**Background**

Small workshops and robot integrators run several tools on one arm. Unbolting a gripper takes minutes and loses its position. We sell robot accessories from a catalogue and need a quick-change tool coupling: one half stays on the wrist, the other on each tool.

**Goals**

- Carry 16 kg tools. Survive 1,200 N axially, 60 Nm bending or 60 Nm torsion, each alone, with air on.
- Show no free play up to a 15 Nm working bending moment.
- Return to within 0.05 mm across the flange axis, and accept a 1.5 mm offset on approach.
- Stay locked without air, power or signal.
- Open with one hand, without tools, at no more than 50 N per finger, or in our parking station.
- Let the user disable hand opening, against a 100 N push. The station must still work.
- Couple one way round only.
- Pass four air or vacuum lines, −0.6 to 6 bar, on M5. Two also need G1/8.
- Last 100,000 changes.

**Constraints**

- Both flanges: ISO 9409-1-50-4-M6.
- Coupled size: 100 × 100 mm across, 45 mm between flanges; 650 g.
- The station's fork is 5.2 mm thick and passes a 64 mm waist. It can push from two opposite sides.
- Each half must accept two of our electrical modules later (7 mm wide, 12 mm deep, 45 mm apart), and the wrist half a presence sensor (seat 22 × 27 mm).
- 5 to 80 °C; IP44 when coupled.
- 1,000 pairs a year, at a works cost below EUR 250 a pair.
- We have a general machine shop with sheet-metal work and assembly. Suppliers offer castings, mouldings, extrusions, heat treatment, coatings and catalogue hardware.

## Design

**What the lock must hold**

X runs along the lock, Y through the side with the air ports, and Z along the flange axis. Bending is the worst case. The halves tip about the far rim, 62.3 mm from the lock point, so 60 Nm asks 60,000 / 62.3 = 963 N. Air at 6 bar on four couplings adds 109 N, half at each lock point. That makes 1,017 N. The axial rating asks only 600 + 55 N.

Torsion goes to two pins 42 mm apart: 60,000 / 42 = 1,429 N each.

**Holding on with no supply**

| Option | At the brief's limits | Verdict |
|---|---|---|
| Air piston holding the tool directly | 1,200 N at 6 bar needs 2,000 mm², a 50 mm piston filling the bolt circle | Needs air |
| One slide, fixed hook opposite | Same 963 N over the same lever | The hook must be tilted in, but locating pins need a straight approach |
| Two opposed sprung slides | 1,017 N each | Chosen: finger and thumb, or the station, squeeze them |

Each slide moves 3.7 mm between stops. Two springs push it outward, with 0.6 mm wire, 4 mm outside diameter and 15 active coils, at about 1.9 N/mm. They are 23 mm long when free, and give 28 N per slide when locked and 41 N when fully squeezed. Their wire then sees 8 × 20.6 × 3.4 / (π × 0.6³) ≈ 830 MPa, or 1,050 MPa at the inside of the coil. That is about half its tensile strength: enough at rest, but with little to spare for fatigue.

**A lip that clamps but does not stick**

A single shallow wedge would hold any load, but it would also jam after a hard snap. A single steep one would slide open under overload. The slide's lip therefore has three faces, worked out for greased steel at friction 0.12 (6.8°):

- **Lead, 13.5°, 2.3 mm long.** It pulls the halves together from almost 0.6 mm apart. At its weak end it gives 2 × 30.4 / (tan 20.3° + 0.12) ≈ 124 N, against an estimated 25 N for the air seals.
- **Flat land.** It is 0.45 mm wide and lies over the lug, with 0.04 mm of play. Overload on a flat face does not push the slide inward.
- **Ramp, 15°.** It takes up that play and clamps with 2 × 28 / (tan 21.8° + 0.12) ≈ 108 N. It is just steeper than twice the friction angle, so it releases.

The ramp yields at 28 / (tan 8.16° − 0.12) ≈ 1,200 N per slide. A 16 kg tool hanging off-centre with 15 Nm asks about 385 N, including air and seals. Grease matters: at friction 0.10 the ramp holds only 28 / (tan 9.29° − 0.10) ≈ 440 N. Springs of 22 N per slide would hold 346 N there, which is too little.

Short of grease, the ramp can stick after a snap. The manual must name a grease that gives a friction of at least 0.10, and have it renewed before friction reaches tan 7.5° = 0.13, below which the ramp can't stick.

The ramp meets its lug 0.3 mm before the slide's outer stop. That leaves 0.3 × tan 15° = 0.08 mm for wear and errors of height.

**Light bodies, hard wear points**

The outline over both halves is 197 cm³. In steel, with a third cut away, that is about 1 kg, so the bodies are aluminium 7075. Lugs cut in the aluminium would take 1,017 N on a strip 0.45 × 15 mm, or 151 MPa, rubbed at every change. Each lug is therefore part of a separate hardened catch. A tongue hooks the catch under the cup's floor and takes the pull; an M2.5 screw keeps the catch seated.

Under 1,017 N:

- The catch's wall, thinned to 2.1 mm by the flat round its screw, sees up to 1,017 × 4.45 × 6 / (15 × 2.1²) ≈ 410 MPa in bending, and the lug's root about 290 MPa.
- The slide's wings pull on a T-slot roof 2.5 mm thick. The load lies 4.2 mm inside the rim, so it peaks there at 2 × 508 / 12.6 = 81 N/mm. With a 1.3 mm lever, that is 81 × 1.3 × 6 / 2.5² ≈ 100 MPa.

**Pins that locate and code**

Different slides could make the halves couple one way only, but they would add a second ground slide and a second ground catch. Cost decides for different pins, 6 and 5 mm, which adds only turned pieces. Both slides are alike, and so are both catches.

The small pin is ground back 0.08 mm on its two sides along X, so small pitch errors between halves do not bind. Each pin has an 8 mm foot pressed into the body and thins by blended cones. With the load 3 mm above the boss, the collar's lower end sees 1,429 × 9.7 / 28.2 ≈ 490 MPa. The aluminium round the foot, 9 mm long, sees 1,429 / (8 × 9) + 6 × 1,429 × 21 / (8 × 9²) ≈ 300 MPa at its edge.

The pins stand 10 mm above the boss and enter their bushes before the boss enters the cup. The smaller bush still catches a 2.0 mm offset.

**Disabling the hand, not the station**

A sprung blocking pin sits under each slide. Tightening a cone-point screw draws it down. Three turns out, it rises 1.2 mm into a pocket in the slide, which can then move in only 0.36 mm and keeps 0.24 mm of land over the lug. The station's fork runs in a groove 5.5 mm high, rides over a 25° cam on the pin and presses it down.

**Four air lines through a crowded body**

Conical nipples enter O-rings in the wrist half. M5 ports sit on the side block, 8.2 mm apart at the closest. The G1/8 ports are at the rear of the wrist half and in the tool face. They leave the works plugged; to gain flow, the user opens them and closes the M5 ports of the same lines with M5 plugs.

The long lower passages in the tool half climb by 2°. Drilled level, they would leave 0.7 mm over the centring recess; climbing, they leave 1.6 mm.

The side block is 56.5 mm wide, to hold the two module seats. Fillers close these, and a small cover closes the exit for the sensor's lead. No cable is fitted.

**Pieces and processes**

Forging or casting tools for the bodies would be spread over only 1,000 pairs a year, and the guides and bores would still need machining. Both bodies are milled from stock.

| Piece | Material | Process and what it asks |
|---|---|---|
| Two bodies | Aluminium 7075-T6 | Milled, passages drilled in a jig, hard anodised; fits and threads masked |
| Slides | Stainless 420 | Milled soft, hardened, ground on guides and lip |
| Catches | Tool steel O1 | Milled soft, hardened, ground from the tongue's top |
| Centring pins | 42CrMo4 | Turned, hardened, ground; centre holes at both ends |
| Bushes | Stainless 420 | Turned, hardened, ground |
| Nipples | Stainless 303 | Turned |
| Blocking pins | Stainless 420 | Milled from flat bar, hardened |
| Springs | Stainless spring steel 301 | Coiled, closed ends |
| Fillers, lead cover | Aluminium 7075-T6 | Milled, hard anodised |

Screws, plugs, O-rings and the 4 mm dowel in each slide are bought.

**Assembly and service**

*Wrist half:* press in the bushes, push the catches in from the sides and screw them, then fit rings, plugs, cover and fillers.

*Tool half:* fit nipples and plugs. On each side, hold the blocking pin down with its screw, push in the greased slide with its springs, and press the centring pin through the slide's slot from the tool face. That pin is also the slide's outer stop, so changing a slide spring means pressing the pin out. Fillers and face rings follow.

**Check against the brief**

| Target | Verdict |
|---|---|
| 1,200 N, 60 Nm | Met by calculation: 490 MPa in the pins, which yield at about 900, and 300 MPa in the aluminium, which yields at about 460; the halves may part by the lock's play, 0.04 mm nominally and 0.08 mm at the limits |
| 16 kg, no play to 15 Nm | Met by calculation if the grease gives a friction of at least 0.10: 440 N per slide against 385 N; to be tested |
| 0.05 mm return | Met when new: at most 0.04 mm of pin play. That leaves 0.01 mm for wear, to be measured in the life test |
| 1.5 mm offset | Met: 2.0 mm |
| Locked without supply | Met: springs hold each slide out with 28 N, and load on the flat land doesn't drive it back |
| 50 N per finger | Not yet met: 41 N from the springs; poorly greased after a full snap, an estimated 81 N or more. To be tested with the grease due for renewal; if the push stays above 50 N, the ramp's angle and the springs must change together |
| Hand opening disabled at 100 N | Met: 11 MPa shear in the pin's nose. Station release to be tested: a fork riding 0.3 mm high in its groove leaves the nose only 0.15 mm below the slide, or 0.05 mm if the slide sags by its play. The pin's height needs a tolerance, or its nose must be shorter |
| One way only | Met: the 6 mm pin can't enter the 5 mm bush |
| Four lines, two with G1/8 | Ports met; leakage to be tested |
| 100,000 changes | To be tested; the slide springs' wire has little to spare |
| Flanges, fork, modules, sensor | Met, for tool spigots up to 3 mm long; the buyer must still be asked whether any are longer, which would need a deeper recess and the long air passages over it moved |
| 100 × 100 × 45 mm | Met: 87 × 81 × 39.5 mm |
| 650 g | To be weighed; estimate 550 g |
| 5 to 80 °C | Bushes stay tight at 80 °C; the rest to be tested |
| IP44 | To be tested |
| EUR 250 | Not costed: bodies and ground pieces need quotes before release; served by like slides and catches, bought hardware and no forming tools |

The lock depends on grease, so it can't be released without a regreasing interval. The weak spots are the 1.6 mm passage wall, which sees about 1.2 MPa at 6 bar, and a 1.2 mm web at the back of each slide, which stays open until its stress is known. When a pad slips from the finger, the slide strikes its stop beside that web. The slot's end is a pointed arch, so the blow lands on its sides.

**Still to do**

All three steps hold up the model's release.

1. Work out the stress beside the web when a slide snaps out from a full squeeze. It strikes with up to 34 × 3.7 ≈ 126 mJ.
2. Choose the grease; measure friction with it fresh and spent, then play at 15 Nm and the push after a full snap, and set the regreasing interval by them.
3. Give the blocking pin's height a tolerance or shorten its nose, ask the buyer about longer tool spigots, and get quotes for the bodies and ground pieces.

design.py (build123d, millimetres) builds the pieces and their assembly, and ends with product, the parts list, where each made piece names the folder of its shop programs. Its other words: bodies: what moves as one, the first standing still; joins: how the copies of a body hold; joints: a tree, each at 0 in the pose drawn; after: joints that move first; holds_by: the pair that keeps a setting, or hand, or load; loose: taken away before the rest moves; stops: copies that meet at the end of a range; springs: their two ends; order: each copy with the way it comes from, and how far; show: about six seconds of the product at work; comes_out: pulls right out; part_of: the larger machine; yearly: how many are made in a year; spec: the ratings, loads, sizes and flows of such a product; turn: leaves its place by turning; tools: tool points with their payload; tolerances: datums, sizes and fits that matter, by piece. Part 1 of 2:

FILE: design.py
"""Passive robot tool changer, flange size 50: a fixed half for the wrist and a loose half for the tool.

Two sprung slides push their lips behind two steel catches. X runs along the slides, Y through the side blocks.
"""
from math import cos, hypot, pi, radians, sin, sqrt, tan

from build123d import *


# Outline of both halves
BODY_R = 37.5
BLOCK_W = 56.5
BLOCK_Y = 43.5  # axis to the side block's face
BLEND_R = 5
CORNER_R = 0.8
EDGE = 0.4  # chamfer on outer edges
LEAD = 0.3  # chamfer on the mouths of holes
DRILL_POINT = 140
JIG_POINT = 118
LOOSE_H = 19
FIXED_H = 20.5
APART = 116
SUNK = 0.2  # plugs, fillers, cover and catches lie under their faces, 0.1 at the least, so that the bodies alone seat
COAT = 0.025  # hard anodising. All sizes hold after it: threads and round fits are masked, other faces are cut deeper by its growth

# Flanges: ISO 9409-1-50-4-M6
BOLT_R = 25
BOLT_ANGLE = 45
PILOT_D, SPIGOT_H = 31.5, 3  # spigot h7, recess H7
PILOT_DEPTH = 3.5
DOWEL_D, DOWEL_DEPTH = 6, 6.6  # H7 for 6 mm
ROBOT_BOLT_D, ROBOT_HEAD_D, ROBOT_HEAD_Z = 6.6, 11, 8.5
TOOL_HEAD_D, TOOL_THREAD_L = 9, 10  # the thread

# Threads: major diameter, pitch, tap drill
M2 = (2, 0.4, 1.6)
M2_5 = (2.5, 0.45, 2.05)
M3 = (3, 0.5, 2.5)
M5 = (5, 0.8, 4.2)
M6 = (6, 1, 5)
G1_8 = (9.728, 0.907, 8.8)  # ISO 228

# Boss of the loose half, cup of the fixed half
BOSS_H = 5
BOSS_TOP = LOOSE_H + BOSS_H
BOSS_R = 34.8
BOSS_UNDERCUT_H, BOSS_UNDERCUT = 2, 14  # height, degrees
BOSS_TAPER_H, BOSS_TAPER = 2.4, 30
BOSS_END_X, BOSS_END_R = 28.8, 8  # cut back to clear the lugs
RECESS = (22.4, 30, 3.5)  # width, length, corner radius
RECESS_DEPTH = 1.5
CUP_R = 35
CUP_DEPTH = 5.2
FLOOR_Z = FIXED_H - CUP_DEPTH
CUP_FILLET = 0.5
INSIDE_R = 2.1  # upright corners of small pockets

# Lock. From its tip inward each lip has a lead, a flat land and a short ramp. Forces are for greased faces, friction 0.12.
# The lead draws the halves together from 0.6 apart with 124 N. It locks itself, so a slide that is held up on it keeps the tool.
# The ramp closes the land's play and clamps the faces with 108 N. It keeps them closed under payload and air thrust, and is just
# too steep to stick after a snap. An overload moves the slide back onto the land, which bears the ratings and pushes it nowhere.
TRAVEL = 3.7
RESERVE = 0.3  # from the slide's origin, where it locks, to its outer stop: the ramp takes up 0.08 of wear
LUG_R, LUG_T = 31.2, 2.4
LUG_Z = FIXED_H - LUG_T
LUG_ANGLE = 20.5  # to each side
LUG_NOSE_R, LUG_ROOT_R = 1, 2.1
LIP_R, LIP_ROOT_R = 34.2, 30.2
LIP_LEAD, LIP_LEAD_ANGLE = 2.3, 13.5
LAND_PLAY = 0.04  # the four heights in the lock take 0.036 of it at worst
RAMP, LUG_EDGE = 15, 0.1  # degrees, and the width of the facet that meets it on the lug

# Slide. It is drawn up against the roof of its T-slot, where the lock holds it
SLIDE_W = 19.5
GUIDE_PLAY, FLOOR_PLAY = 0.05, 0.1  # at each flank, and underneath
CHANNEL_W = SLIDE_W + 2 * GUIDE_PLAY
CHANNEL_X, CHANNEL_Z, CHANNEL_MOUTH_R = 12.8, 10.5, 1.2
SLIDE_Z = CHANNEL_Z + FLOOR_PLAY
SLIDE_BACK_X, SLIDE_BACK_R = CHANNEL_X + TRAVEL - RESERVE, 3  # the channel's end is the inner stop
PAD_X, PAD_R, PAD_CORNER_R, PAD_TOP = 43.2, 28, 1, 18.5
WING_Y, WING_Z, ROOF_Z = 12.25, 12.5, 16.5
WING_BACK_X, WING_BACK_R = 21.6, 3.2  # the wing runs out into the flank, and stays under the roof's chamfer
WING_FRONT_X, WING_FRONT_R = 40.2, 6
WING_GAP = 0.2
T_SLOT_X, T_SLOT_R = 20, 6  # inner end of the T-slot's straight flanks, and the corner radius beyond it
T_SLOT_Z = WING_Z - FLOOR_PLAY - WING_GAP
ROOF_EDGE, ROOF_EDGE_X = 0.3, 18  # chamfer that leads the wing in and clears its root
SLOT_W = 7
ARCH_R, ARCH_CROWN_R = 3.8, 3.1  # the slot's inner end is a slightly pointed arch, which meets the pin's collar at both haunches
TUNNEL_W, TUNNEL_TOP = 8.6, 17.8  # under the slot, clear of the pin's foot
STUD_X, STUD_D, STUD_L, STUD_TOP = 34.2, 4, 8, 21.4
STUD_M6, STUD_PRESS, STUD_LEAD = 0.008, 0.005, 0.15  # the dowel over size, its hole under size (0.004 to 0.017 tight), and the hole's chamfer
STUD_NOTCH_D = 4.5
ARROW_R, ARROW_DEPTH = 2.5, 0.2  # engraved index arrows
PAD_ARROW_X, BODY_ARROW_Z = 39.7, 14.5

# Slide springs: 14 N each when locked, 21 N when squeezed
SPRING_Y, SPRING_Z = 6.5, 20.2
SPRING_BORE_D = 4.2
SPRING_SEAT_X, SPRING_END_X = 12, 27.7  # in the body, in the slide
SPRING_FUNNEL_D, SPRING_FUNNEL_X = 6, 13.5  # a 90 degree spot that leads the spring into its seat
SPRING_D, SPRING_WIRE, SPRING_COILS, SPRING_FREE = 4, 0.6, 15, 23
SPRING_L = SPRING_END_X + RESERVE - SPRING_SEAT_X

# Centring pins and bushes: two sizes, so that the halves couple one way only.
PIN_X = 21
LARGE_PIN_D, SMALL_PIN_D = 6, 5  # at +X, at -X
LARGE_BUSH_D, SMALL_BUSH_D = 10, 8.6
PIN_PLAY = 0.03  # the press closes the bush by half of it
PIN_RELIEF, PIN_RELIEF_Z = 0.08, 25  # the small pin is ground back toward +X and -X, as a diamond pin is: the pitches may differ by 0.09
PIN_TOP = 34
PIN_TAPER, PIN_NOSE = (0.35, 2), 0.5  # lead-in (a side, length), and the chamfer beyond it
PIN_CENTRE = (1.8, 2.5)  # centre holes
COLLAR_D, COLLAR_Z, COLLAR_TOP = 6.6, 17.3, 21  # the slide's outer stop
PIN_BLEND = 4  # radius at the narrow end of both cones
FOOT_D, FOOT_TOP, FOOT_PRESS = 8, 13, 0.03
PIN_HEAD_D, PIN_HEAD_Z, PIN_FLATS = 9.6, 1.2, 8.8  # the head stops the pin, and its flats clock it
HEAD_SEAT = (26.1, 8.9, 3.1)  # end, width, corner radius
PILOT_RELIEF, PILOT_RELIEF_D = 0.2, 20  # in the recess's wall, where the pins' press swells it
BUSH_LAND, BUSH_CONE = 0.6, 30
BUSH_L = 8
BUSH_PRESS = 0.05  # 0.018 is left at the least, at 80 C
BUSH_VENT_D = 7
PRESS_LEAD = (0.2, 0.75)  # lead-in of pressed pieces: a side, length

# Station grooves, for a fork 5.2 thick, and the hand-release block
GROOVE_Z, GROOVE_X = 5, 32
GROOVE_FLAT_Y, GROOVE_END_Y, GROOVE_LEAD = 8, 24.5, 11
BLOCKER_X, BLOCKER_Y, BLOCKER_Z = 31, -3, 0.8  # behind the mode screw's hole
BLOCKER_SEAT, BLOCKER_PLAY = (8, 5.6), 0.06  # oblong, so that the pin cannot turn
BLOCKER_L, BLOCKER_LIFT = 9.35, 1.2
BLOCKER_FACE = 0.9  # from its middle: above the cam it lies behind the groove's floor
CAM_TOP, CAM_ANGLE = 1.2, 25  # width of the cam's top, flush with the groove when low, and its slope to both sides
NOSE_X, NOSE_D, NOSE_H, NOSE_EDGE = -0.9, 3.4, 1.3, 0.15  # enters the slide; the spring stands under it
NOSE_POCKET_D, NOSE_GAP = 5, 0.3  # blocked, the slide gives 0.36 and stays on its land
BLOCKER_HOLLOW = (2, 4.7)
BLOCKER_SPRING_D, BLOCKER_WIRE, BLOCKER_COILS, BLOCKER_FREE = 1.8, 0.2, 10, 8.5
MODE_Z = 2.6
MODE_SCREW_L, MODE_TIP_D, MODE_TURNS = 4, 0.5, 3  # a cone-point set screw; three turns out free the pin
MODE_SINK_D, MODE_OFFSET = 3.4, 0.1  # countersink in the pin, above the screw's axis: the point draws the pin down

# Catch
CATCH_ANGLE = 35  # to each side
CATCH_R, CATCH_Z, CATCH_CORNER_R = 30.5, 5, 3.25
CATCH_TOP = FIXED_H - SUNK
CATCH_PLAY = 0.05
TONGUE_X, TONGUE_TOP, TONGUE_GAP = 27.7, 8, 0.2  # hooks under the cup's floor
TONGUE_LEAD_Y = 7  # chamfered to each side of its middle, which enters first
CATCH_SCREW_ANGLE, CATCH_SCREW_Z, CATCH_SCREW_L = 13.5, 13, 8
NOTCH_X, NOTCH_DEPTH = 34.4, 3
FLAT_W = 10.6
FLAT_R = round(sqrt(BODY_R**2 - (FLAT_W / 2) ** 2), 1)
CATCH_HOLE, CATCH_HEAD_D, CATCH_HEAD_H = 2.9, 5, 1.4  # a flat seat, so that the tongue alone sets the catch's height
CATCH_THREAD_L, CATCH_DRILL_L = 3.8, 4.6

# Air couplings: place, bore, tip of the cone, bore of the socket's O-ring (JIS B 2401 P8 and P6)
LARGE_AIR = dict(x=6.25, y=-22.25, bore=6, tip=7.8, ring=7.8)
SMALL_AIR = dict(x=7, y=23, bore=4, tip=5.8, ring=5.8)
NIPPLE_H, NIPPLE_CONE_H, NIPPLE_FLARE = 3, 2.4, 0.75
NIPPLE_WALL, NIPPLE_SHANK_L, NIPPLE_SEAT, NIPPLE_PRESS = 1, 4, 4.8, 0.05
RING_CORD = 1.9  # the rings are greased and squeezed by 11%: the four take 25 N to close
SOCKET_LIP, SOCKET_LIP_H, SOCKET_DEPTH = 0.45, 0.9, 3.2

# Air passages
PORT_X = 4.75
PORT_THREAD_L, PORT_DRILL_L, PIPE_THREAD_L, PIPE_DRILL_L = 6.4, 8, 7, 8.4
LONG_DRILL_L = 57.3
LOOSE_UPPER_Z, LOOSE_LOWER_Z = 14.5, 6.3  # M5 ports in the loose block, for barbs or round fittings of up to 8 across
LOOSE_WELL_Z = 11.5  # floor of the bores under the nipples
RISE, RISE_L = 2, 58.5  # the long passages climb by 2 degrees: their wall over the recess is 1.6, and 2.6 at the far end
SLANT_D, SLANT_Z = 4, 21.5  # joins a long passage to its nipple
# For a feed without hoses, the tool's adapter plate covers the whole tool face and shuts the face rings in
LARGE_OUTLET = dict(x=10, y=-26, ring=10)  # G1/8 in the tool face
SMALL_OUTLET = dict(x=10.3, y=23, ring=6)  # M5 in the tool face
OUTLET_DRILL_L = 16
FACE_CORD, FACE_RECESS, FACE_RING_PLAY = 1, 0.7, 0.5  # grease keeps the rings there until the tool is bolted on
FIXED_PORT_Z = 4
PLUG_X, PLUG_Z = 9.2, 8.3
FLANK_Y, FLANK_Z = -32.4, 5.3
PLUG_DRILL_L, FLANK_DRILL_L = 22.5, 19.3  # they cross, and lead to the small sockets
SMALL_WELL_Z, LARGE_WELL_Z = 7.3, 5.5  # floors of the bores under the sockets
REAR_ANGLE, REAR_Z, REAR_FACE_D, REAR_FACE_R = 17.5, 7, 15, 36.7  # G1/8 inlets, spot-faced to ISO 1179-1
REAR_BORE, REAR_LINK = (6, 15.5), (5, 26)
PLUG_L, PIPE_PLUG_L = 5, 5.5

# Module seats, closed by fillers
MODULE_X, MODULE_W, MODULE_L, MODULE_H = 22.5, 7, 12.3, 12
MODULE_WEB, MODULE_NOTCH_W = 3.3, 7.5
MODULE_SCREW_IN = 3.8  # from the block's face
SHOULDER_L, SHOULDER_HOLE = 6, 4.2
FILLER_PLAY = 0.06
FILLER_BORE_L, FILLER_THREAD_L, FILLER_DRILL_L = 2.9, 10.45, 11.2

# Seat of the optional presence sensor, the way for its lead, and the cover over that
POCKET, POCKET_DEPTH = (22, 27), 3
SENSOR_X, SENSOR_DEPTH = 2, 5
SENSOR_SCREW = (5.7, 1)
SENSOR_THREAD_L, SENSOR_DRILL_L = 2.4, 3
WAY_W, WAY_Z = 2.5, 11.7
WAY_BEND_Y, WAY_BEND_R, WAY_BEND = -24, 14, 55
COVER_X, COVER_W, COVER_SEAT_Y, COVER_SCREW_Y = -3, 10, -32, -39.3
COVER_SCREW_L, COVER_THREAD_L, COVER_DRILL_L = 12, 3.9, 4.4
COVER_TOP = FIXED_H - SUNK
M2_HOLE, M2_SINK = 2.2, 4.5

UP = (Align.CENTER, Align.CENTER, Align.MIN)
BOTH = (1, -1)


def slope(angle):
    return tan(radians(angle))


def polar(r, angle):
    return r * cos(radians(angle)), r * sin(radians(angle))


def lip_profile():
    """The lip's underside as (radius, z), from its root to its tip: ramp, land, lead."""
    land, foot = LOOSE_H + LUG_T + LAND_PLAY, LUG_R + LUG_EDGE + LAND_PLAY / slope(RAMP)
    return [(LIP_ROOT_R, land - (foot - LIP_ROOT_R) * slope(RAMP)), (foot, land), (LIP_R - LIP_LEAD, land), (LIP_R, land + LIP_LEAD * slope(LIP_LEAD_ANGLE))]


def lug_facet():
    """The facet on the lug's edge as (radius, z), from the land up, and on into the air."""
    return [(LUG_R + LUG_EDGE, LUG_Z), (LUG_R - LUG_EDGE, LUG_Z + 2 * LUG_EDGE * slope(RAMP))]


def facing(at, out):
    """The place of a hole or screw whose mouth lies at a point and looks along out."""
    return Plane(origin=at, z_dir=out).location


def pair(feature, z, flip=1):
    return [(side * feature["x"], flip * feature["y"], z) for side in BOTH]


def corners(sketch, *points):
    """The sketch's vertices nearest to these points."""
    return [min(sketch.vertices(), key=lambda v: hypot(v.X - x, v.Y - y)) for x, y in points]


def turned(profile):
    """A solid of revolution about Z through (radius, z) points."""
    with BuildPart(mode=Mode.PRIVATE) as solid:
        with BuildSketch(Plane.XZ):
            with BuildLine():
                Polyline(*profile, close=True)
            make_face()
        revolve(axis=Axis.Z)
    return solid.part


def hole(*steps, lead=0.0, point=180, above=0.0):
    """Cuts a stepped hole down from each current location; steps are (diameter, depth from the mouth)."""
    mouth = steps[0][0] / 2 + lead
    profile = [(0, above), (mouth, above)] + [(mouth, 0)] * bool(lead and above)
    for k, (d, depth) in enumerate(steps):
        if k or lead:
            profile.append((d / 2, -steps[k - 1][1] if k else -lead))
        profile.append((d / 2, -depth))
    profile.append((0, -depth - round(d / 2 / slope(point / 2), 6)))
    add(turned(profile), mode=Mode.SUBTRACT)


def arrow():
    """A V-groove round a triangle that points along +X, sunk below z = 0."""
    land, rise = 0.02, 0.1
    with BuildPart(mode=Mode.PRIVATE) as groove:
        for side, mode in ((1, Mode.ADD), (-1, Mode.SUBTRACT)):
            for z in (-ARROW_DEPTH, rise):
                with BuildSketch(Plane.XY.offset(z)):
                    RegularPolygon(ARROW_R, 3)
                    offset(amount=side * (land + ARROW_DEPTH + z))
            loft(ruled=True, mode=mode)
    return groove.part


# Plans that the pieces and their programs share


def outline_plan(side):
    """Round body with its side block toward +Y (1) or -Y (-1)."""
    with BuildSketch() as plan:
        Circle(BODY_R)
        with Locations((0, side * BLOCK_Y / 2)):
            Rectangle(BLOCK_W, BLOCK_Y)
        meet = sqrt(BODY_R**2 - (BLOCK_W / 2) ** 2)
        fillet(corners(plan, *[(s * BLOCK_W / 2, side * meet) for s in BOTH]), BLEND_R)
        fillet(corners(plan, *[(s * BLOCK_W / 2, side * BLOCK_Y) for s in BOTH]), CORNER_R)
    return plan.sketch


def open_slot_plan(side, width, length):
    """Two round-ended slots that open into the block's face, one at each module."""
    with BuildSketch() as plan:
        with Locations(*[(s * MODULE_X, side * BLOCK_Y) for s in BOTH]):
            SlotOverall(2 * length, width, rotation=90)
    return plan.sketch


def channel_plan():
    """Both channels, with rounded mouths, and the air round the body."""
    with BuildSketch() as land:
        Circle(BODY_R)
        with PolarLocations(CHANNEL_X + BODY_R / 2, 2):
            RectangleRounded(BODY_R, CHANNEL_W, INSIDE_R, mode=Mode.SUBTRACT)
        fillet(corners(land, *[(s * BODY_R, t * CHANNEL_W / 2) for s in BOTH for t in BOTH]), CHANNEL_MOUTH_R)
    with BuildSketch() as plan:
        Rectangle(2 * BLOCK_Y, CHANNEL_W + 4 * CHANNEL_MOUTH_R)
        add(land.sketch, mode=Mode.SUBTRACT)
    return plan.sketch


def boss_plan():
    """What is left of the boss beside and between the channels."""
    with BuildSketch() as plan:
        Rectangle(2 * (BOSS_END_X - BOSS_END_R), 2 * BOSS_END_R + CHANNEL_W)
        with Locations(*[(0, s * (CHANNEL_W + BODY_R) / 2) for s in BOTH]):
            RectangleRounded(2 * BOSS_END_X, BODY_R, BOSS_END_R)
    return plan.sketch


def recess_plan():
    with BuildSketch() as plan:
        RectangleRounded(*RECESS)
    return plan.sketch


def t_slot_plan():
    with BuildSketch() as plan:
        with Locations((T_SLOT_X - T_SLOT_R + BODY_R / 2, 0)):
            RectangleRounded(BODY_R, 2 * (WING_Y + WING_GAP), T_SLOT_R)
    return plan.sketch


def groove_floor():
    """The floor of the station groove at +X: a flat between two lead-ins."""
    end_x = GROOVE_X - (GROOVE_END_Y - GROOVE_FLAT_Y) * slope(GROOVE_LEAD)
    return [(end_x, -GROOVE_END_Y), (GROOVE_X, -GROOVE_FLAT_Y), (GROOVE_X, GROOVE_FLAT_Y), (end_x, GROOVE_END_Y)]


def rising_passage(side):
    """Start, direction, diameter and length of the drilling from a lower port of the loose block, and of the slant that meets it from the large nipple's seat."""
    run, rise = polar(1, RISE)
    mouth, way = Vector(side * PORT_X, BLOCK_Y, LOOSE_LOWER_Z - PORT_THREAD_L / 2 * slope(RISE)), Vector(0, -run, rise)
    seat = Vector(side * LARGE_AIR["x"], LARGE_AIR["y"], SLANT_Z)
    slant = mouth + way * RISE_L - seat
    return [(mouth, way, M5[2], RISE_L), (seat, slant.normalized(), SLANT_D, round(slant.length, 1))]


def head_seat_plan():
    """For the head of the pin at +X; it opens into the centring recess."""
    end, width, corner = HEAD_SEAT
    with BuildSketch() as plan:
        RectangleRounded(end, width, corner, align=(Align.MIN, Align.CENTER))
    return plan.sketch


def pilot_reliefs():
    return [(s * (PILOT_D / 2 + PILOT_RELIEF - PILOT_RELIEF_D / 2), 0) for s in BOTH]


def blocker_plan(play=0.0):
    """The blocking pin's seat about its own middle, or with play the pin."""
    with BuildSketch() as plan:
        SlotOverall(*[size - 2 * play for size in BLOCKER_SEAT], rotation=90)
    return plan.sketch


def blocker_cam():
    """The cam on the blocking pin as (y, z), from the air at -Y to the air at +Y."""
    top, reach = GROOVE_Z - BLOCKER_Z, BLOCKER_SEAT[0] / 2 + 1
    low = top - (reach - CAM_TOP / 2) * slope(CAM_ANGLE)
    return [(-reach, low), (-CAM_TOP / 2, top), (CAM_TOP / 2, top), (reach, low)]


def tunnel_plan():
    """Open to the slide's back."""
    end = PIN_X - RESERVE + TRAVEL
    with BuildSketch() as plan:
        SlotCenterPoint((SLIDE_BACK_X, 0), (end, 0), TUNNEL_W)
    return plan.sketch


def sector_plan(inner, outer, inset=0.0, corner=0.0):
    """A piece of a ring between the catch's end faces, about +X."""
    apex = inset / sin(radians(CATCH_ANGLE))
    far = 2 * BODY_R
    with BuildSketch() as plan:
        Circle(outer)
        Circle(inner, mode=Mode.SUBTRACT)
        Polygon((apex, 0), (apex + far, -far * slope(CATCH_ANGLE)), (apex + far, far * slope(CATCH_ANGLE)), align=None, mode=Mode.INTERSECT)
        if corner:
            fillet(corners(plan, *[polar(inner, s * CATCH_ANGLE) for s in BOTH]), corner)
    return plan.sketch


def catch_seat_plan():
    return sector_plan(CATCH_R, BLOCK_Y, corner=CATCH_CORNER_R)


def tongue_groove_y():
    """Half the length of the groove for the catch's tongue."""
    return round(sqrt(CATCH_R**2 - (TONGUE_X - TONGUE_GAP) ** 2) + TONGUE_GAP, 1)


def catch_plan(tongue=False):
    """The catch below the cup's floor; the tongue blends into its wall at both ends."""
    with BuildSketch() as hollow:
        Circle(CATCH_R + CATCH_PLAY)
        with Locations((TONGUE_X, 0)):
            Rectangle(BODY_R, 2 * BODY_R, align=(Align.MIN, Align.CENTER), mode=Mode.SUBTRACT)
        fillet(hollow.vertices().group_by(Axis.X)[-1], BLEND_R)
    with BuildSketch() as plan:
        if tongue:
            with Locations((CATCH_R, 0)):
                Rectangle(2 * BLEND_R, 2 * tongue_groove_y())
            Circle(CATCH_R + 1, mode=Mode.INTERSECT)
            add(hollow.sketch, mode=Mode.SUBTRACT)
        add(sector_plan(CATCH_R, BODY_R, CATCH_PLAY, CATCH_CORNER_R + TONGUE_GAP))
    return plan.sketch


def lug_plan():
    """The catch at the rim: the cup's wall with the lug."""
    with BuildSketch() as plan:
        add(sector_plan(LUG_R, BODY_R, CATCH_PLAY))
        with BuildSketch(mode=Mode.SUBTRACT):
            Circle(CUP_R)
            Polygon((0, 0), polar(BLOCK_Y, -LUG_ANGLE), polar(BLOCK_Y, LUG_ANGLE), align=None, mode=Mode.SUBTRACT)
        for r, blend in ((LUG_R, LUG_NOSE_R), (CUP_R, LUG_ROOT_R)):
            fillet(corners(plan, *[polar(r, s * LUG_ANGLE) for s in BOTH]), blend)
    return plan.sketch


def slide_plan(wings=False, width=SLIDE_W):
    """The slide from its back to the push pad."""
    flank = width / 2
    with BuildSketch() as plan:
        with Locations((SLIDE_BACK_X, 0)):
            Rectangle(PAD_X, width, align=(Align.MIN, Align.CENTER))
        with Locations((PAD_X - PAD_R, 0)):
            Circle(PAD_R, mode=Mode.INTERSECT)
        fillet(corners(plan, (SLIDE_BACK_X, flank), (SLIDE_BACK_X, -flank)), SLIDE_BACK_R)
        fillet(corners(plan, (PAD_X, flank), (PAD_X, -flank)), PAD_CORNER_R)
        if wings:
            with BuildSketch(mode=Mode.ADD):
                with Locations((WING_BACK_X, 0)):
                    Rectangle(WING_FRONT_X - WING_BACK_X, 2 * WING_Y, align=(Align.MIN, Align.CENTER))
                for x, r in ((WING_BACK_X, WING_BACK_R), (WING_FRONT_X, WING_FRONT_R)):
                    with Locations(*[(x, s * (flank + r)) for s in BOTH]):
                        Circle(r, mode=Mode.SUBTRACT)
    return plan.sketch


def pocket_plan(left=-POCKET[0] / 2):
    """The pocket in the cup's floor, or its deeper part from this x on."""
    with BuildSketch() as plan:
        with Locations((left, 0)):
            RectangleRounded(POCKET[0] / 2 - left, POCKET[1], INSIDE_R, align=(Align.MIN, Align.CENTER))
    return plan.sketch


def cover_seat_plan():
    with BuildSketch() as plan:
        with Locations((COVER_X, COVER_SEAT_Y)):
            RectangleRounded(COVER_W, 2 * COVER_W, INSIDE_R, align=(Align.CENTER, Align.MAX))
    return plan.sketch


def cover_plan():
    with BuildSketch() as plan:
        with Locations((COVER_X, -BLOCK_Y)):
            Rectangle(COVER_W - 2 * FILLER_PLAY, BLOCK_Y + COVER_SEAT_Y, align=(Align.CENTER, Align.MIN))
        Circle(CUP_R, mode=Mode.SUBTRACT)
    return plan.sketch


def filler_plan():
    """About its screw, with the outer face toward +Y."""
    with BuildSketch() as plan:
        with Locations((0, MODULE_SCREW_IN)):
            SlotOverall(2 * (MODULE_L - FILLER_PLAY), MODULE_W - 2 * FILLER_PLAY, rotation=90)
            Rectangle(MODULE_L, 2 * MODULE_L, align=(Align.CENTER, Align.MIN), mode=Mode.SUBTRACT)
    return plan.sketch


def lead_way():
    """The middle of the slot for the sensor's lead: start, start of the bend, end."""
    dx, dy = polar(WAY_BEND_R, 180 - WAY_BEND)
    return (0, COVER_SEAT_Y - 0.5), (0, WAY_BEND_Y), (WAY_BEND_R + dx, WAY_BEND_Y + dy)


def socket_d(air):
    return air["ring"] + 2 * RING_CORD


def nipple_seat_d(air):
    return air["bore"] + 2 * NIPPLE_WALL


def face_recess_d(outlet):
    return outlet["ring"] + 2 * FACE_CORD + FACE_RING_PLAY


def module_seats(side, top):
    """Cuts the two seats, the notches for their screws' heads, and the holes between."""
    floor = top - MODULE_H
    extrude(Pos(0, 0, floor) * open_slot_plan(side, MODULE_W, MODULE_L), amount=MODULE_H, mode=Mode.SUBTRACT)
    extrude(open_slot_plan(side, MODULE_NOTCH_W, MODULE_SCREW_IN + MODULE_NOTCH_W / 2), amount=floor - MODULE_WEB, mode=Mode.SUBTRACT)
    with Locations(*[(s * MODULE_X, side * (BLOCK_Y - MODULE_SCREW_IN), floor) for s in BOTH]):
        hole((SHOULDER_HOLE, MODULE_WEB))


# Loose half


def make_loose_body():
    """Origin on the tool face, side block toward +Y."""
    boss_profile = [
        (0, LOOSE_H), (BOSS_R - BOSS_UNDERCUT_H * slope(BOSS_UNDERCUT), LOOSE_H), (BOSS_R, LOOSE_H + BOSS_UNDERCUT_H),
        (BOSS_R, BOSS_TOP - BOSS_TAPER_H), (BOSS_R - BOSS_TAPER_H * slope(BOSS_TAPER), BOSS_TOP), (0, BOSS_TOP)]
    with BuildPart() as boss:
        add(turned(boss_profile))
        extrude(boss_plan(), amount=BOSS_TOP, mode=Mode.INTERSECT)
    with BuildPart() as body:
        extrude(outline_plan(1), amount=LOOSE_H)
        chamfer(body.edges().group_by(Axis.Z)[0] + body.edges().group_by(Axis.Z)[-1], EDGE)
        add(boss.part)
        extrude(Pos(0, 0, BOSS_TOP) * recess_plan(), amount=-RECESS_DEPTH, mode=Mode.SUBTRACT)

        # Guides of the slides, and the grooves for the storage station
        extrude(Pos(0, 0, CHANNEL_Z) * channel_plan(), amount=BOSS_TOP, mode=Mode.SUBTRACT)
        with BuildSketch(Plane.XY.offset(T_SLOT_Z)):
            with PolarLocations(0, 2):
                add(t_slot_plan())
        extrude(amount=ROOF_Z - T_SLOT_Z, mode=Mode.SUBTRACT)
        with BuildSketch(Plane.YZ.offset(ROOF_EDGE_X), Plane.YZ.offset(-ROOF_EDGE_X - BODY_R)):
            with Locations((0, ROOF_Z - ROOF_EDGE)):
                Trapezoid(CHANNEL_W + 4 * ROOF_EDGE, 3 * ROOF_EDGE, 45, align=(Align.CENTER, Align.MIN))
        extrude(amount=BODY_R, mode=Mode.SUBTRACT)
        with BuildSketch(Plane.XY.offset(GROOVE_Z)):
            with PolarLocations(0, 2):
                Polygon(*groove_floor()[::-1], (BLOCK_Y, -GROOVE_END_Y), (BLOCK_Y, GROOVE_END_Y), align=None)
        extrude(amount=CHANNEL_Z - GROOVE_Z, mode=Mode.SUBTRACT)
        for s in BOTH:
            with Locations(*[facing((s * SPRING_FUNNEL_X, t * SPRING_Y, SPRING_Z), (s, 0, 0)) for t in BOTH]):
                hole((SPRING_FUNNEL_D, 0), point=90, above=INSIDE_R)
                hole((SPRING_BORE_D, SPRING_FUNNEL_X - SPRING_SEAT_X))

            # Seats of the centring pin, the blocking pin and the mode screw
            extrude(Rot(0, 0, 90 - s * 90) * head_seat_plan(), amount=PIN_HEAD_Z, mode=Mode.SUBTRACT)
            with Locations(facing((s * PIN_X, 0, PIN_HEAD_Z), (0, 0, -1))):
                hole((FOOT_D, CHANNEL_Z - PIN_HEAD_Z), lead=LEAD)
            seat = Pos(s * BLOCKER_X, s * BLOCKER_Y, CHANNEL_Z - LEAD) * blocker_plan()
            extrude(seat, amount=BLOCKER_Z + LEAD - CHANNEL_Z, mode=Mode.SUBTRACT)
            extrude(seat, amount=LEAD, taper=-45, mode=Mode.SUBTRACT)
            with Locations(facing((s * BODY_R, s * BLOCKER_Y, MODE_Z), (s, 0, 0))):
                hole((M2_5[0], BODY_R - BLOCKER_X))

        # Tool flange
        with Locations(*pilot_reliefs()):
            Cylinder(PILOT_RELIEF_D / 2, PILOT_DEPTH, align=UP, mode=Mode.SUBTRACT)
        with Locations(facing((0, 0, 0), (0, 0, -1))):
            hole((PILOT_D, PILOT_DEPTH), lead=EDGE)
            with PolarLocations(BOLT_R, 4, BOLT_ANGLE):
                hole((M6[0], TOOL_THREAD_L), lead=LEAD)
        with Locations((0, 0, BOSS_TOP)), PolarLocations(BOLT_R, 4, BOLT_ANGLE):
            hole((TOOL_HEAD_D, BOSS_TOP - TOOL_THREAD_L))
        with Locations(facing((0, -BOLT_R, 0), (0, 0, -1))):
            hole((DOWEL_D, DOWEL_DEPTH), lead=LEAD)

        # Air: seats of the nipples, M5 ports in the block, M5 and G1/8 outlets in the tool face
        for air in (LARGE_AIR, SMALL_AIR):
            with Locations(*pair(air, BOSS_TOP)):
                hole((nipple_seat_d(air), NIPPLE_SEAT), (air["bore"], BOSS_TOP - LOOSE_WELL_Z), lead=LEAD)
        for z, depth in ((LOOSE_UPPER_Z, BLOCK_Y - SMALL_AIR["y"]), (LOOSE_LOWER_Z, PORT_DRILL_L)):
            with Locations(*[facing((s * PORT_X, BLOCK_Y, z), (0, 1, 0)) for s in BOTH]):
                hole((M5[0], PORT_THREAD_L), (M5[2], depth), point=JIG_POINT)
        for start, way, d, length in rising_passage(1) + rising_passage(-1):
            with Locations(facing(start, -way)):
                hole((d, length), point=JIG_POINT)
        for outlet, thread, length in ((LARGE_OUTLET, G1_8, PIPE_THREAD_L), (SMALL_OUTLET, M5, PORT_THREAD_L)):
            with Locations(*[facing(at, (0, 0, -1)) for at in pair(outlet, 0)]):
                hole((face_recess_d(outlet), FACE_RECESS), (thread[0], FACE_RECESS + length), (thread[2], OUTLET_DRILL_L), point=DRILL_POINT)

        module_seats(1, LOOSE_H)
        with Locations(Plane(origin=(0, -BODY_R, BODY_ARROW_Z), x_dir=(0, 0, 1), z_dir=(0, -1, 0))):
            add(arrow(), mode=Mode.SUBTRACT)
    return body.part


def slot_ends():
    """Where the slot's straight flanks end. The inner end stops the slide on the pin's collar; the flanks and the outer end stay clear."""
    return PIN_X - RESERVE + sqrt((ARCH_R - COLLAR_D / 2) ** 2 - (ARCH_R - SLOT_W / 2) ** 2), PIN_X - RESERVE + TRAVEL


def slot_plan():
    """The arch leads the blow of a snapping slide into its sides, and spares the thin web behind the crown."""
    inner, outer = slot_ends()
    flank = SLOT_W / 2
    point = (inner - sqrt(ARCH_R**2 - (ARCH_R - flank) ** 2), 0)
    with BuildSketch() as plan:
        with BuildLine():
            RadiusArc(point, (inner, flank), ARCH_R)
            Line((inner, flank), (outer, flank))
            ThreePointArc((outer, flank), (outer + flank, 0), (outer, -flank))
            Line((outer, -flank), (inner, -flank))
            RadiusArc((inner, -flank), point, ARCH_R)
        make_face()
        fillet(corners(plan, point), ARCH_CROWN_R)
    return plan.sketch


def nose_pocket():
    """In the slide's underside: its outer wall meets the blocking pin's nose."""
    return BLOCKER_X + NOSE_X + NOSE_D / 2 + NOSE_GAP - NOSE_POCKET_D / 2, BLOCKER_Y


def make_slide():
    """In the loose body's coordinates, at +X, locked."""
    pad = [(0, SLIDE_Z), (PAD_R - EDGE, SLIDE_Z), (PAD_R + EDGE, SLIDE_Z + 2 * EDGE), (PAD_R + EDGE, PAD_TOP - 2 * EDGE), (PAD_R - EDGE, PAD_TOP), (0, PAD_TOP)]
    with BuildPart() as plate:
        add(turned([(0, PAD_TOP), (LIP_ROOT_R, PAD_TOP), *lip_profile(), (LIP_R, BOSS_TOP - EDGE), (LIP_R - EDGE, BOSS_TOP), (0, BOSS_TOP)]))
        extrude(slide_plan(), amount=BOSS_TOP, mode=Mode.INTERSECT)
        with Locations((STUD_X, 0, BOSS_TOP)):
            hole((STUD_NOTCH_D, BOSS_TOP - PAD_TOP))
    with BuildPart() as slide:
        extrude(Pos(0, 0, SLIDE_Z) * slide_plan(), amount=PAD_TOP - SLIDE_Z)
        with Locations((PAD_X - PAD_R, 0)):  # chamfers on the pad's upper and lower edge
            add(turned(pad), mode=Mode.INTERSECT)
        extrude(Pos(0, 0, WING_Z) * slide_plan(wings=True), amount=ROOF_Z - WING_Z)
        add(plate.part)
        extrude(slot_plan(), amount=BOSS_TOP, mode=Mode.SUBTRACT)
        extrude(tunnel_plan(), amount=TUNNEL_TOP, mode=Mode.SUBTRACT)
        with Locations(*[facing((SLIDE_BACK_X, s * SPRING_Y, SPRING_Z), (-1, 0, 0)) for s in BOTH]):
            hole((SPRING_BORE_D, SPRING_END_X - SLIDE_BACK_X))
        with Locations((STUD_X, 0, PAD_TOP)):
            hole((STUD_D - STUD_PRESS, PAD_TOP - STUD_TOP + STUD_L), lead=STUD_LEAD)
        with Locations(facing((*nose_pocket(), SLIDE_Z), (0, 0, -1))):
            hole((NOSE_POCKET_D, BLOCKER_Z + BLOCKER_L + BLOCKER_LIFT - SLIDE_Z))
        with Locations((PAD_ARROW_X, 0, PAD_TOP)):
            add(arrow(), mode=Mode.SUBTRACT)
    return slide.part


def pin_profile(d):
    """(radius, z) from the head to the tip; z = 0 on the tool face."""
    head, foot, collar, guide = PIN_HEAD_D / 2, (FOOT_D + FOOT_PRESS) / 2, COLLAR_D / 2, (d - PIN_PLAY) / 2
    neck = guide - PIN_TAPER[0]
    return [
        (head, SUNK), (head, PIN_HEAD_Z), (foot, PIN_HEAD_Z), (foot, FOOT_TOP), (collar, COLLAR_Z), (collar, COLLAR_TOP), (guide, BOSS_TOP),
        (guide, PIN_TOP - PIN_NOSE - PIN_TAPER[1]), (neck, PIN_TOP - PIN_NOSE), (neck - PIN_NOSE, PIN_TOP)]


def centring_pin(d, relief=0.0):
    with BuildPart() as pin:
        add(turned([(0, SUNK), *pin_profile(d), (0, PIN_TOP)]))
        fillet([edge for edge in pin.edges().filter_by(GeomType.CIRCLE) if round(edge.arc_center.Z, 3) in (COLLAR_Z, BOSS_TOP)], PIN_BLEND)
        Box(2 * PIN_HEAD_D, PIN_FLATS, PIN_TOP, align=UP, mode=Mode.INTERSECT)
        with Locations(Pos(0, 0, PIN_TOP), facing((0, 0, SUNK), (0, 0, -1))):
            hole(PIN_CENTRE, point=DRILL_POINT)
        if relief:
            for s in BOTH:
                with BuildSketch(Plane.XY.offset(PIN_RELIEF_Z)):
                    Circle(d)
                    with Locations((s * relief, 0)):
                        Circle((d - PIN_PLAY) / 2, mode=Mode.SUBTRACT)
                extrude(amount=PIN_TOP, mode=Mode.SUBTRACT)
    return pin.part


def make_large_pin():
    return centring_pin(LARGE_PIN_D)


def make_small_pin():
    return centring_pin(SMALL_PIN_D, PIN_RELIEF)


def nipple_profile(air):
    """(radius, z) from the shank's end to the tip; z = 0 on the boss."""
    shank, tip = (nipple_seat_d(air) + NIPPLE_PRESS) / 2, air["tip"] / 2
    return [
        (shank - PRESS_LEAD[0], -NIPPLE_SHANK_L), (shank, PRESS_LEAD[1] - NIPPLE_SHANK_L), (shank, 0),
        (tip + NIPPLE_FLARE, 0), (tip + NIPPLE_FLARE, NIPPLE_H - NIPPLE_CONE_H), (tip, NIPPLE_H)]


def nipple(air):
    with BuildPart() as part:
        add(turned([(air["bore"] / 2, -NIPPLE_SHANK_L), *nipple_profile(air), (air["bore"] / 2, NIPPLE_H)]))
        fillet(part.edges().filter_by(GeomType.CIRCLE).group_by(Axis.Z)[-1].sort_by(SortBy.RADIUS)[-1], LEAD)
    return part.part


def make_large_nipple():
    return nipple(LARGE_AIR)


def make_small_nipple():
    return nipple(SMALL_AIR)


def mode_sink():
    """The mouth of the countersink in the blocking pin."""
    return BLOCKER_SEAT[1] / 2 - BLOCKER_PLAY, 0, MODE_Z + MODE_OFFSET - BLOCKER_Z


def make_blocking_pin():
    """Rises into the slide once its mode screw is loosened; the station's fork then rides over its cam and frees the lock."""
    cam = blocker_cam()
    with BuildPart() as pin:
        extrude(blocker_plan(BLOCKER_PLAY), amount=BLOCKER_L - NOSE_H)
        with Locations((NOSE_X, 0)):
            Cylinder(NOSE_D / 2, BLOCKER_L, align=UP)
        chamfer(pin.edges().sort_by(Axis.Z)[-1], NOSE_EDGE)
        with BuildSketch(Plane.YZ.offset(BLOCKER_FACE)):
            Polygon(*cam, (cam[-1][0], BLOCKER_L), (cam[0][0], BLOCKER_L), align=None)
        extrude(amount=BLOCKER_SEAT[1], mode=Mode.SUBTRACT)
        with Locations(facing(mode_sink(), (-1, 0, 0))):
            Cone(MODE_SINK_D / 2, 0, MODE_SINK_D / 2, align=UP, mode=Mode.SUBTRACT)
        with Locations(facing((NOSE_X, 0, 0), (0, 0, -1))):
            hole(BLOCKER_HOLLOW, lead=LEAD)
    return pin.part


def coil(d, wire, length):
    # The room that a coil spring takes as fitted
    with BuildPart() as spring:
        Cylinder(d / 2, length, align=UP)
        Cylinder(d / 2 - wire, length, align=UP, mode=Mode.SUBTRACT)
    return spring.part


def make_slide_spring():
    return coil(SPRING_D, SPRING_WIRE, SPRING_L)


def make_blocking_spring():
    return coil(BLOCKER_SPRING_D, BLOCKER_WIRE, BLOCKER_HOLLOW[1])


# Fixed half


def make_fixed_body():
    """Origin on the robot's flange, side block toward -Y."""
    with BuildPart() as cup:
        add(turned([(0, FLOOR_Z), (CUP_R, FLOOR_Z), (CUP_R, FIXED_H - EDGE), (CUP_R + EDGE, FIXED_H), (0, FIXED_H)]))
        fillet(cup.edges().filter_by(GeomType.CIRCLE).sort_by(Axis.Z)[0], CUP_FILLET)
    with BuildPart() as body:
        extrude(outline_plan(-1), amount=FIXED_H)
        chamfer(body.edges().group_by(Axis.Z)[0] + body.edges().group_by(Axis.Z)[-1], EDGE)
        add(cup.part, mode=Mode.SUBTRACT)

        # Robot flange
        add(turned([(0, 0), (PILOT_D / 2, 0), (PILOT_D / 2, EDGE - SPIGOT_H), (PILOT_D / 2 - EDGE, -SPIGOT_H), (0, -SPIGOT_H)]))
        with Locations((0, 0, FLOOR_Z)), PolarLocations(BOLT_R, 4, BOLT_ANGLE):
            hole((ROBOT_HEAD_D, FLOOR_Z - ROBOT_HEAD_Z), (ROBOT_BOLT_D, FLOOR_Z))
        with Locations(facing((0, BOLT_R, 0), (0, 0, -1))):
            hole((DOWEL_D, DOWEL_DEPTH), lead=LEAD)

        # Seats of the catches and bushes
        for turn, bush_d in ((0, LARGE_BUSH_D), (180, SMALL_BUSH_D)):
            seat = Location((0, 0, CATCH_Z), turn)
            extrude(seat * catch_seat_plan(), amount=FIXED_H, mode=Mode.SUBTRACT)
            with BuildSketch(Plane(seat)):
                with Locations((TONGUE_X - TONGUE_GAP, 0)):
                    Rectangle(BODY_R - TONGUE_X, 2 * tongue_groove_y(), align=(Align.MIN, Align.CENTER))
            extrude(amount=TONGUE_TOP - CATCH_Z, mode=Mode.SUBTRACT)
            with Locations(facing((*polar(CATCH_R, turn + CATCH_SCREW_ANGLE), CATCH_SCREW_Z), (*polar(1, turn + CATCH_SCREW_ANGLE), 0))):
                hole((M2_5[0], CATCH_THREAD_L), (M2_5[2], CATCH_DRILL_L), point=JIG_POINT)
            with Locations((*polar(PIN_X, turn), FLOOR_Z)):
                hole((bush_d, BUSH_L), (BUSH_VENT_D, FLOOR_Z), lead=LEAD)

        # Air: sockets with their ring grooves, M5 ports and cross drillings, G1/8 inlets at the rear
        for air, well in ((LARGE_AIR, LARGE_WELL_Z), (SMALL_AIR, SMALL_WELL_Z)):
            with Locations(*pair(air, FLOOR_Z, -1)):
                hole((socket_d(air) - 2 * SOCKET_LIP, SOCKET_LIP_H), (socket_d(air), SOCKET_DEPTH), (air["bore"], FLOOR_Z - well))
        for at, out, depth in fixed_ports():
            with Locations(facing(at, out)):
                hole((M5[0], PORT_THREAD_L), (M5[2], depth), point=JIG_POINT)
        with Locations(*map(rear_port, BOTH)):
            hole((G1_8[0], PIPE_THREAD_L), (G1_8[2], PIPE_DRILL_L), point=DRILL_POINT)
            hole(REAR_BORE, REAR_LINK, point=DRILL_POINT)
            Cylinder(REAR_FACE_D / 2, BODY_R - REAR_FACE_R + 1, align=UP, mode=Mode.SUBTRACT)

        # Sensor seat, the way for its lead, and the cover's seat
        extrude(Pos(0, 0, FLOOR_Z) * pocket_plan(), amount=-POCKET_DEPTH, mode=Mode.SUBTRACT)
        extrude(Pos(0, 0, FLOOR_Z) * pocket_plan(SENSOR_X), amount=-SENSOR_DEPTH, mode=Mode.SUBTRACT)
        with Locations((*SENSOR_SCREW, FLOOR_Z - SENSOR_DEPTH)):
            hole((M2[0], SENSOR_THREAD_L), (M2[2], SENSOR_DRILL_L), point=DRILL_POINT)
        start, bend, end = lead_way()
        with BuildSketch(Plane.XY.offset(WAY_Z)):
            with BuildLine() as way:
                Line(start, bend)
                RadiusArc(bend, end, WAY_BEND_R)
            SlotArc(way.wire(), WAY_W)
            add(cover_seat_plan())
        extrude(amount=FIXED_H, mode=Mode.SUBTRACT)
        with Locations((COVER_X, COVER_SCREW_Y, WAY_Z)):
            hole((M2[0], COVER_THREAD_L), (M2[2], COVER_DRILL_L), point=DRILL_POINT)

        module_seats(-1, FIXED_H)
    return body.part


def fixed_ports():
    """The M5 drillings of the fixed body: mouth, the way it looks, depth."""
    return [port for s in BOTH for port in (
        ((s * PORT_X, -BLOCK_Y, FIXED_PORT_Z), (0, -1, 0), LONG_DRILL_L),
        ((s * PLUG_X, -BLOCK_Y, PLUG_Z), (0, -1, 0), PLUG_DRILL_L),
        ((s * BLOCK_W / 2, FLANK_Y, FLANK_Z), (s, 0, 0), FLANK_DRILL_L))]


def rear_port(side):
    angle = 90 - side * REAR_ANGLE
    return facing((*polar(REAR_FACE_R, angle), REAR_Z), (*polar(1, angle), 0))


def catch_screw():
    return facing((*polar(FLAT_R, CATCH_SCREW_ANGLE), CATCH_SCREW_Z), (*polar(1, CATCH_SCREW_ANGLE), 0))


def make_catch():
    """In the fixed body's coordinates, at +X."""
    low, facet = CATCH_Z + CATCH_PLAY, lug_facet()
    with BuildPart() as lug:
        extrude(Pos(0, 0, LUG_Z) * lug_plan(), amount=CATCH_TOP - LUG_Z)
        chamfer(lug.edges().group_by(Axis.Z)[-1].filter_by(lambda e: abs(e.center().Y) < BODY_R / 2), EDGE)
        add(turned([(0, LUG_Z), *facet, (0, facet[-1][1])]), mode=Mode.SUBTRACT)
    with BuildPart() as catch:
        extrude(Pos(0, 0, low) * catch_plan(), amount=FLOOR_Z - low)
        extrude(Pos(0, 0, low) * catch_plan(tongue=True), amount=TONGUE_TOP - low)
        with BuildSketch(Plane.XY.offset(TONGUE_TOP - 2 * LEAD)):  # lead-in of the tongue
            with Locations((TONGUE_X - 2 * LEAD, 0)):
                SlotCenterToCenter(2 * TONGUE_LEAD_Y, 2 * LEAD, rotation=90)
        extrude(amount=3 * LEAD, taper=-45, mode=Mode.SUBTRACT)
        extrude(Pos(0, 0, FLOOR_Z) * sector_plan(CUP_R, BODY_R, CATCH_PLAY), amount=LUG_Z - FLOOR_Z)
        add(lug.part)
        with BuildSketch(Plane.XY.offset(FIXED_H)):  # notch for the slide's stud
            SlotCenterPoint((STUD_X - TRAVEL, 0), (NOTCH_X, 0), STUD_NOTCH_D)
        extrude(amount=-NOTCH_DEPTH, mode=Mode.SUBTRACT)
        with Locations(catch_screw()):
            hole((CATCH_HEAD_D, CATCH_HEAD_H), (CATCH_HOLE, FLAT_R - CATCH_R + 1))
        with Locations(Location((0, 0, CATCH_SCREW_Z), CATCH_SCREW_ANGLE)), Locations((FLAT_R, 0, 0)):
            Box(1, 2 * FLAT_W, FLAT_W, align=(Align.MIN, Align.CENTER, Align.CENTER), mode=Mode.SUBTRACT)
    return catch.part


def bush_profiles(d, bore):
    """Outside and inside as (radius, z) from the foot up; z = 0 at the mouth."""
    outer, mouth = (d + BUSH_PRESS) / 2, d / 2 - BUSH_LAND
    outside = [(outer - PRESS_LEAD[0], -BUSH_L), (outer, PRESS_LEAD[1] - BUSH_L), (outer, 0)]
    inside = [(bore / 2, -BUSH_L), (bore / 2, (bore / 2 - mouth) / slope(BUSH_CONE)), (mouth, 0)]
    return outside, inside


def bush(d, bore):
    outside, inside = bush_profiles(d, bore)
    with BuildPart() as part:
        add(turned(outside + inside[::-1]))
    return part.part


def make_large_bush():
    return bush(LARGE_BUSH_D, LARGE_PIN_D)


def make_small_bush():
    return bush(SMALL_BUSH_D, SMALL_PIN_D)


def make_lead_cover():
    """Blanks the lead's exit until a sensor is fitted. In the fixed body's coordinates."""
    with BuildPart() as cover:
        extrude(Pos(0, 0, WAY_Z) * cover_plan(), amount=COVER_TOP - WAY_Z)
        chamfer(cover.edges().group_by(Axis.Z)[-1].filter_by(Axis.Y, reverse=True), EDGE)
        with Locations((COVER_X, COVER_SCREW_Y, COVER_TOP)):
            hole((M2_HOLE, COVER_TOP - WAY_Z), lead=(M2_SINK - M2_HOLE) / 2)
    return cover.part


def make_module_filler():
    """Closes a module seat. Origin on its screw, at the seat's floor."""
    with BuildPart() as filler:
        extrude(filler_plan(), amount=MODULE_H - SUNK)
        chamfer(filler.edges().group_by(Axis.Z)[-1].sort_by(Axis.Y)[-1], EDGE)
        with Locations(facing((0, 0, 0), (0, 0, -1))):
            hole((SHOULDER_HOLE, FILLER_BORE_L), (M3[0], FILLER_THREAD_L), (M3[2], FILLER_DRILL_L))
    return filler.part


# Standard parts


def socket_screw(profile, key, depth):
    """A turned screw with a hexagon socket in its top."""
    top = max(z for _, z in profile)
    with BuildPart() as screw:
        add(turned([(0, top), *profile, (0, profile[-1][1])]))
        with BuildSketch(Plane.XY.offset(top)):
            RegularPolygon(key / 2, 6, major_radius=False)
        extrude(amount=-depth, mode=Mode.SUBTRACT)
    return screw.part


def tip(d, length):
    return [(d / 2, 0.12 * d - length), (0.38 * d, -length)]


def make_catch_screw():  # ISO 7380 M2.5
    return socket_screw([(0.95, 1.4), (1.65, 1.05), (2.15, 0.56), (2.35, 0.21), (2.35, 0), (1.25, 0), *tip(2.5, CATCH_SCREW_L)], 1.5, 0.8)


def make_cover_screw():  # ISO 10642 M2
    return socket_screw([(2.24, 0), (1, -1.24), *tip(2, COVER_SCREW_L)], 1.3, 0.88)


def set_screw(d, length):  # ISO 4026
    return socket_screw([(d / 2, 0), *tip(d, length)], d / 2, 0.39 * length)


def make_mode_screw():  # ISO 4027 M2.5
    r, point = M2_5[0] / 2, MODE_TIP_D / 2
    return socket_screw([(r, 0), (r, r - point - MODE_SCREW_L), (point, -MODE_SCREW_L)], 1.3, 1.2)


def make_pipe_plug():
    return socket_screw([(G1_8[0] / 2 - 0.5, 0), (G1_8[0] / 2, -0.5), (G1_8[0] / 2, 0.5 - PIPE_PLUG_L), (G1_8[0] / 2 - 0.5, -PIPE_PLUG_L)], 5, 3.5)


def make_module_screw():  # shoulder screw 4 x 6, M3; origin at the shoulder's end
    head = [(3.22, 9), (3.5, 8.72), (3.5, 6), (1.88, 6), (1.88, 5)]
    return socket_screw([*head, (2, 5), (2, 0.12), (1.88, 0), (1.1, 0), (1.1, -1.5), (1.5, -1.5), (1.5, -6.7), (1.2, -7)], 2, 1.5)

def make_stud():  # ISO 8734
    r = (STUD_D + STUD_M6) / 2
    with BuildPart() as stud:
        add(turned([(0, 0), (r - 0.17, 0), (r, 0.63), (r, STUD_L), (0, STUD_L)]))
        fillet(stud.edges().sort_by(Axis.Z)[-1], 0.08 * STUD_D)
    return stud.part


def o_ring(bore, cord):
    with BuildPart() as ring:
        Torus((bore + cord) / 2, cord / 2)
    return ring.part


STAND = FACE_CORD - FACE_RECESS
LOOSE = Pos(0, 0, STAND)
FIXED = Pos(0, APART, SPIGOT_H)
TURNS = [Rot(0, 0, 0), Rot(0, 0, 180)]
DOWN = Rot(180, 0, 0)
MODULE_Y = BLOCK_Y - MODULE_SCREW_IN
FILLERS = [LOOSE * Pos(s * MODULE_X, MODULE_Y, LOOSE_H - MODULE_H) for s in BOTH]
FILLERS += [FIXED * Pos(s * MODULE_X, -MODULE_Y, FIXED_H - MODULE_H) * TURNS[1] for s in BOTH]
RING_Z = FLOOR_Z - SOCKET_DEPTH + RING_CORD / 2
MODE_X = BLOCKER_X + mode_sink()[0] - MODE_SINK_D / 2 + MODE_OFFSET + MODE_TIP_D / 2 + MODE_SCREW_L  # the screw's top, when tight

if __name__ == "__main__":
    slide, stud, spring, catch, filler = make_slide(), make_stud(), make_slide_spring(), make_catch(), make_module_filler()
    blocking_pin, blocking_spring, mode_screw = make_blocking_pin(), make_blocking_spring(), make_mode_screw()
    large_nipple, small_nipple, plug, pipe_plug = make_large_nipple(), make_small_nipple(), set_screw(M5[0], PLUG_L), make_pipe_plug()
    module_screw, button_screw = make_module_screw(), make_catch_screw()
    assembly = Compound(children=[
        LOOSE * make_loose_body(),  # Loose body-1
        *[LOOSE * turn * Pos(RESERVE, 0, 0) * slide for turn in TURNS],  # Slide
        *[LOOSE * turn * Pos(STUD_X + RESERVE, 0, STUD_TOP - STUD_L) * stud for turn in TURNS],  # Stud
        *[LOOSE * turn * facing((SPRING_SEAT_X, s * SPRING_Y, SPRING_Z), (1, 0, 0)) * spring for turn in TURNS for s in BOTH],  # Slide spring
        LOOSE * Pos(PIN_X, 0, 0) * make_large_pin(),  # Large centring pin-1
        LOOSE * Pos(-PIN_X, 0, 0) * make_small_pin(),  # Small centring pin-1
        *[LOOSE * turn * Pos(BLOCKER_X, BLOCKER_Y, BLOCKER_Z) * blocking_pin for turn in TURNS],  # Blocking pin
        *[LOOSE * turn * Pos(BLOCKER_X + NOSE_X, BLOCKER_Y, BLOCKER_Z) * blocking_spring for turn in TURNS],  # Blocking spring
        *[LOOSE * turn * facing((MODE_X, BLOCKER_Y, MODE_Z), (1, 0, 0)) * mode_screw for turn in TURNS],  # Mode screw with locking patch
        *[LOOSE * Pos(at) * large_nipple for at in pair(LARGE_AIR, BOSS_TOP)],  # Large nipple
        *[LOOSE * Pos(at) * small_nipple for at in pair(SMALL_AIR, BOSS_TOP)],  # Small nipple
        *[LOOSE * Pos(at) * DOWN * plug for at in pair(SMALL_OUTLET, FACE_RECESS + SUNK)],  # Air plug with thread sealant
        *[LOOSE * Pos(at) * DOWN * pipe_plug for at in pair(LARGE_OUTLET, FACE_RECESS + SUNK)],  # Pipe plug
        *[LOOSE * Pos(at) * o_ring(LARGE_OUTLET["ring"], FACE_CORD) for at in pair(LARGE_OUTLET, FACE_RECESS - FACE_CORD / 2)],  # Large face ring
        *[LOOSE * Pos(at) * o_ring(SMALL_OUTLET["ring"], FACE_CORD) for at in pair(SMALL_OUTLET, FACE_RECESS - FACE_CORD / 2)],  # Small face ring
        FIXED * make_fixed_body(),  # Fixed body-1
        *[FIXED * turn * catch for turn in TURNS],  # Catch
        *[FIXED * turn * catch_screw() * Pos(0, 0, -CATCH_HEAD_H) * button_screw for turn in TURNS],  # Catch screw with thread lock
        FIXED * Pos(PIN_X, 0, FLOOR_Z) * make_large_bush(),  # Large bush-1
        FIXED * Pos(-PIN_X, 0, FLOOR_Z) * make_small_bush(),  # Small bush-1
        *[FIXED * Pos(at) * o_ring(LARGE_AIR["ring"], RING_CORD) for at in pair(LARGE_AIR, RING_Z, -1)],  # Large socket ring
        *[FIXED * Pos(at) * o_ring(SMALL_AIR["ring"], RING_CORD) for at in pair(SMALL_AIR, RING_Z, -1)],  # Small socket ring
        *[FIXED * facing((s * PLUG_X, SUNK - BLOCK_Y, PLUG_Z), (0, -1, 0)) * plug for s in BOTH],  # Air plug with thread sealant
        *[FIXED * rear_port(s) * Pos(0, 0, -SUNK) * pipe_plug for s in BOTH],  # Pipe plug
        FIXED * make_lead_cover(),  # Lead cover-1
        FIXED * Pos(COVER_X, COVER_SCREW_Y, COVER_TOP) * make_cover_screw(),  # Cover screw with thread lock-1
        *[place * filler for place in FILLERS],  # Module filler
        *[place * Pos(0, 0, SHOULDER_L - MODULE_WEB) * DOWN * module_screw for place in FILLERS],  # Module screw with thread lock
    ])


def copies(name, *numbers):
    return [f"{name}-{n}" for n in numbers]


def put(names, way, travel=20):
    return {"put": names, "from": list(way), "travel": travel}


def made(folder, material, finish):
    return {"folder": folder, "material": material, "finish": finish}


def thread(size, start, end):
    return {"male": True, "d": size[0], "pitch": size[1], "from": start, "to": end}


def flat(at, within):
    """A face that is held within plus or minus so much."""
    return {"at": list(at), "place": within}


def fit(at, size, position=None):
    return {"at": list(at), "size": size, **({"position": position} if position else {})}


ALUMINIUM, ANODISED = "aluminium 7075-T6", "#303134 anodised"  # hard coat, dyed black
HARD_STAINLESS, CATCH_STEEL, PIN_STEEL = "stainless steel 420", "tool steel O1", "alloy steel 42CrMo4"
NIPPLE_STEEL, SPRING_STEEL = "stainless steel 303", "stainless spring steel 301"
CATCH_SCREW = "Catch screw with thread lock"  # tightened to 0.7 Nm, with the catch pulled up on its tongue
COVER_SCREW, MODULE_SCREW = "Cover screw with thread lock", "Module screw with thread lock"
MODE_SCREW, AIR_PLUG = "Mode screw with locking patch", "Air plug with thread sealant"
PINS = ["Large centring pin-1", "Small centring pin-1"]
SIDES = ((1, 1), (2, -1))  # number of the slide, and its side
LIFT = 25  # the pins are clear of the cup from 15
ABOVE, BELOW = (0, 0, 1), (0, 0, -1)

# Static ratings: 1200 N along the axis, 60 Nm of bending or torsion; and the thrust of 6 bar on the four couplings
AXIAL_LOAD, MOMENT, AIR_BAR = 1200, 60_000, 6
LOCK_X, LAND_Z = LIP_R - LIP_LEAD - 0.3, lip_profile()[1][1]  # where lip and lug bear
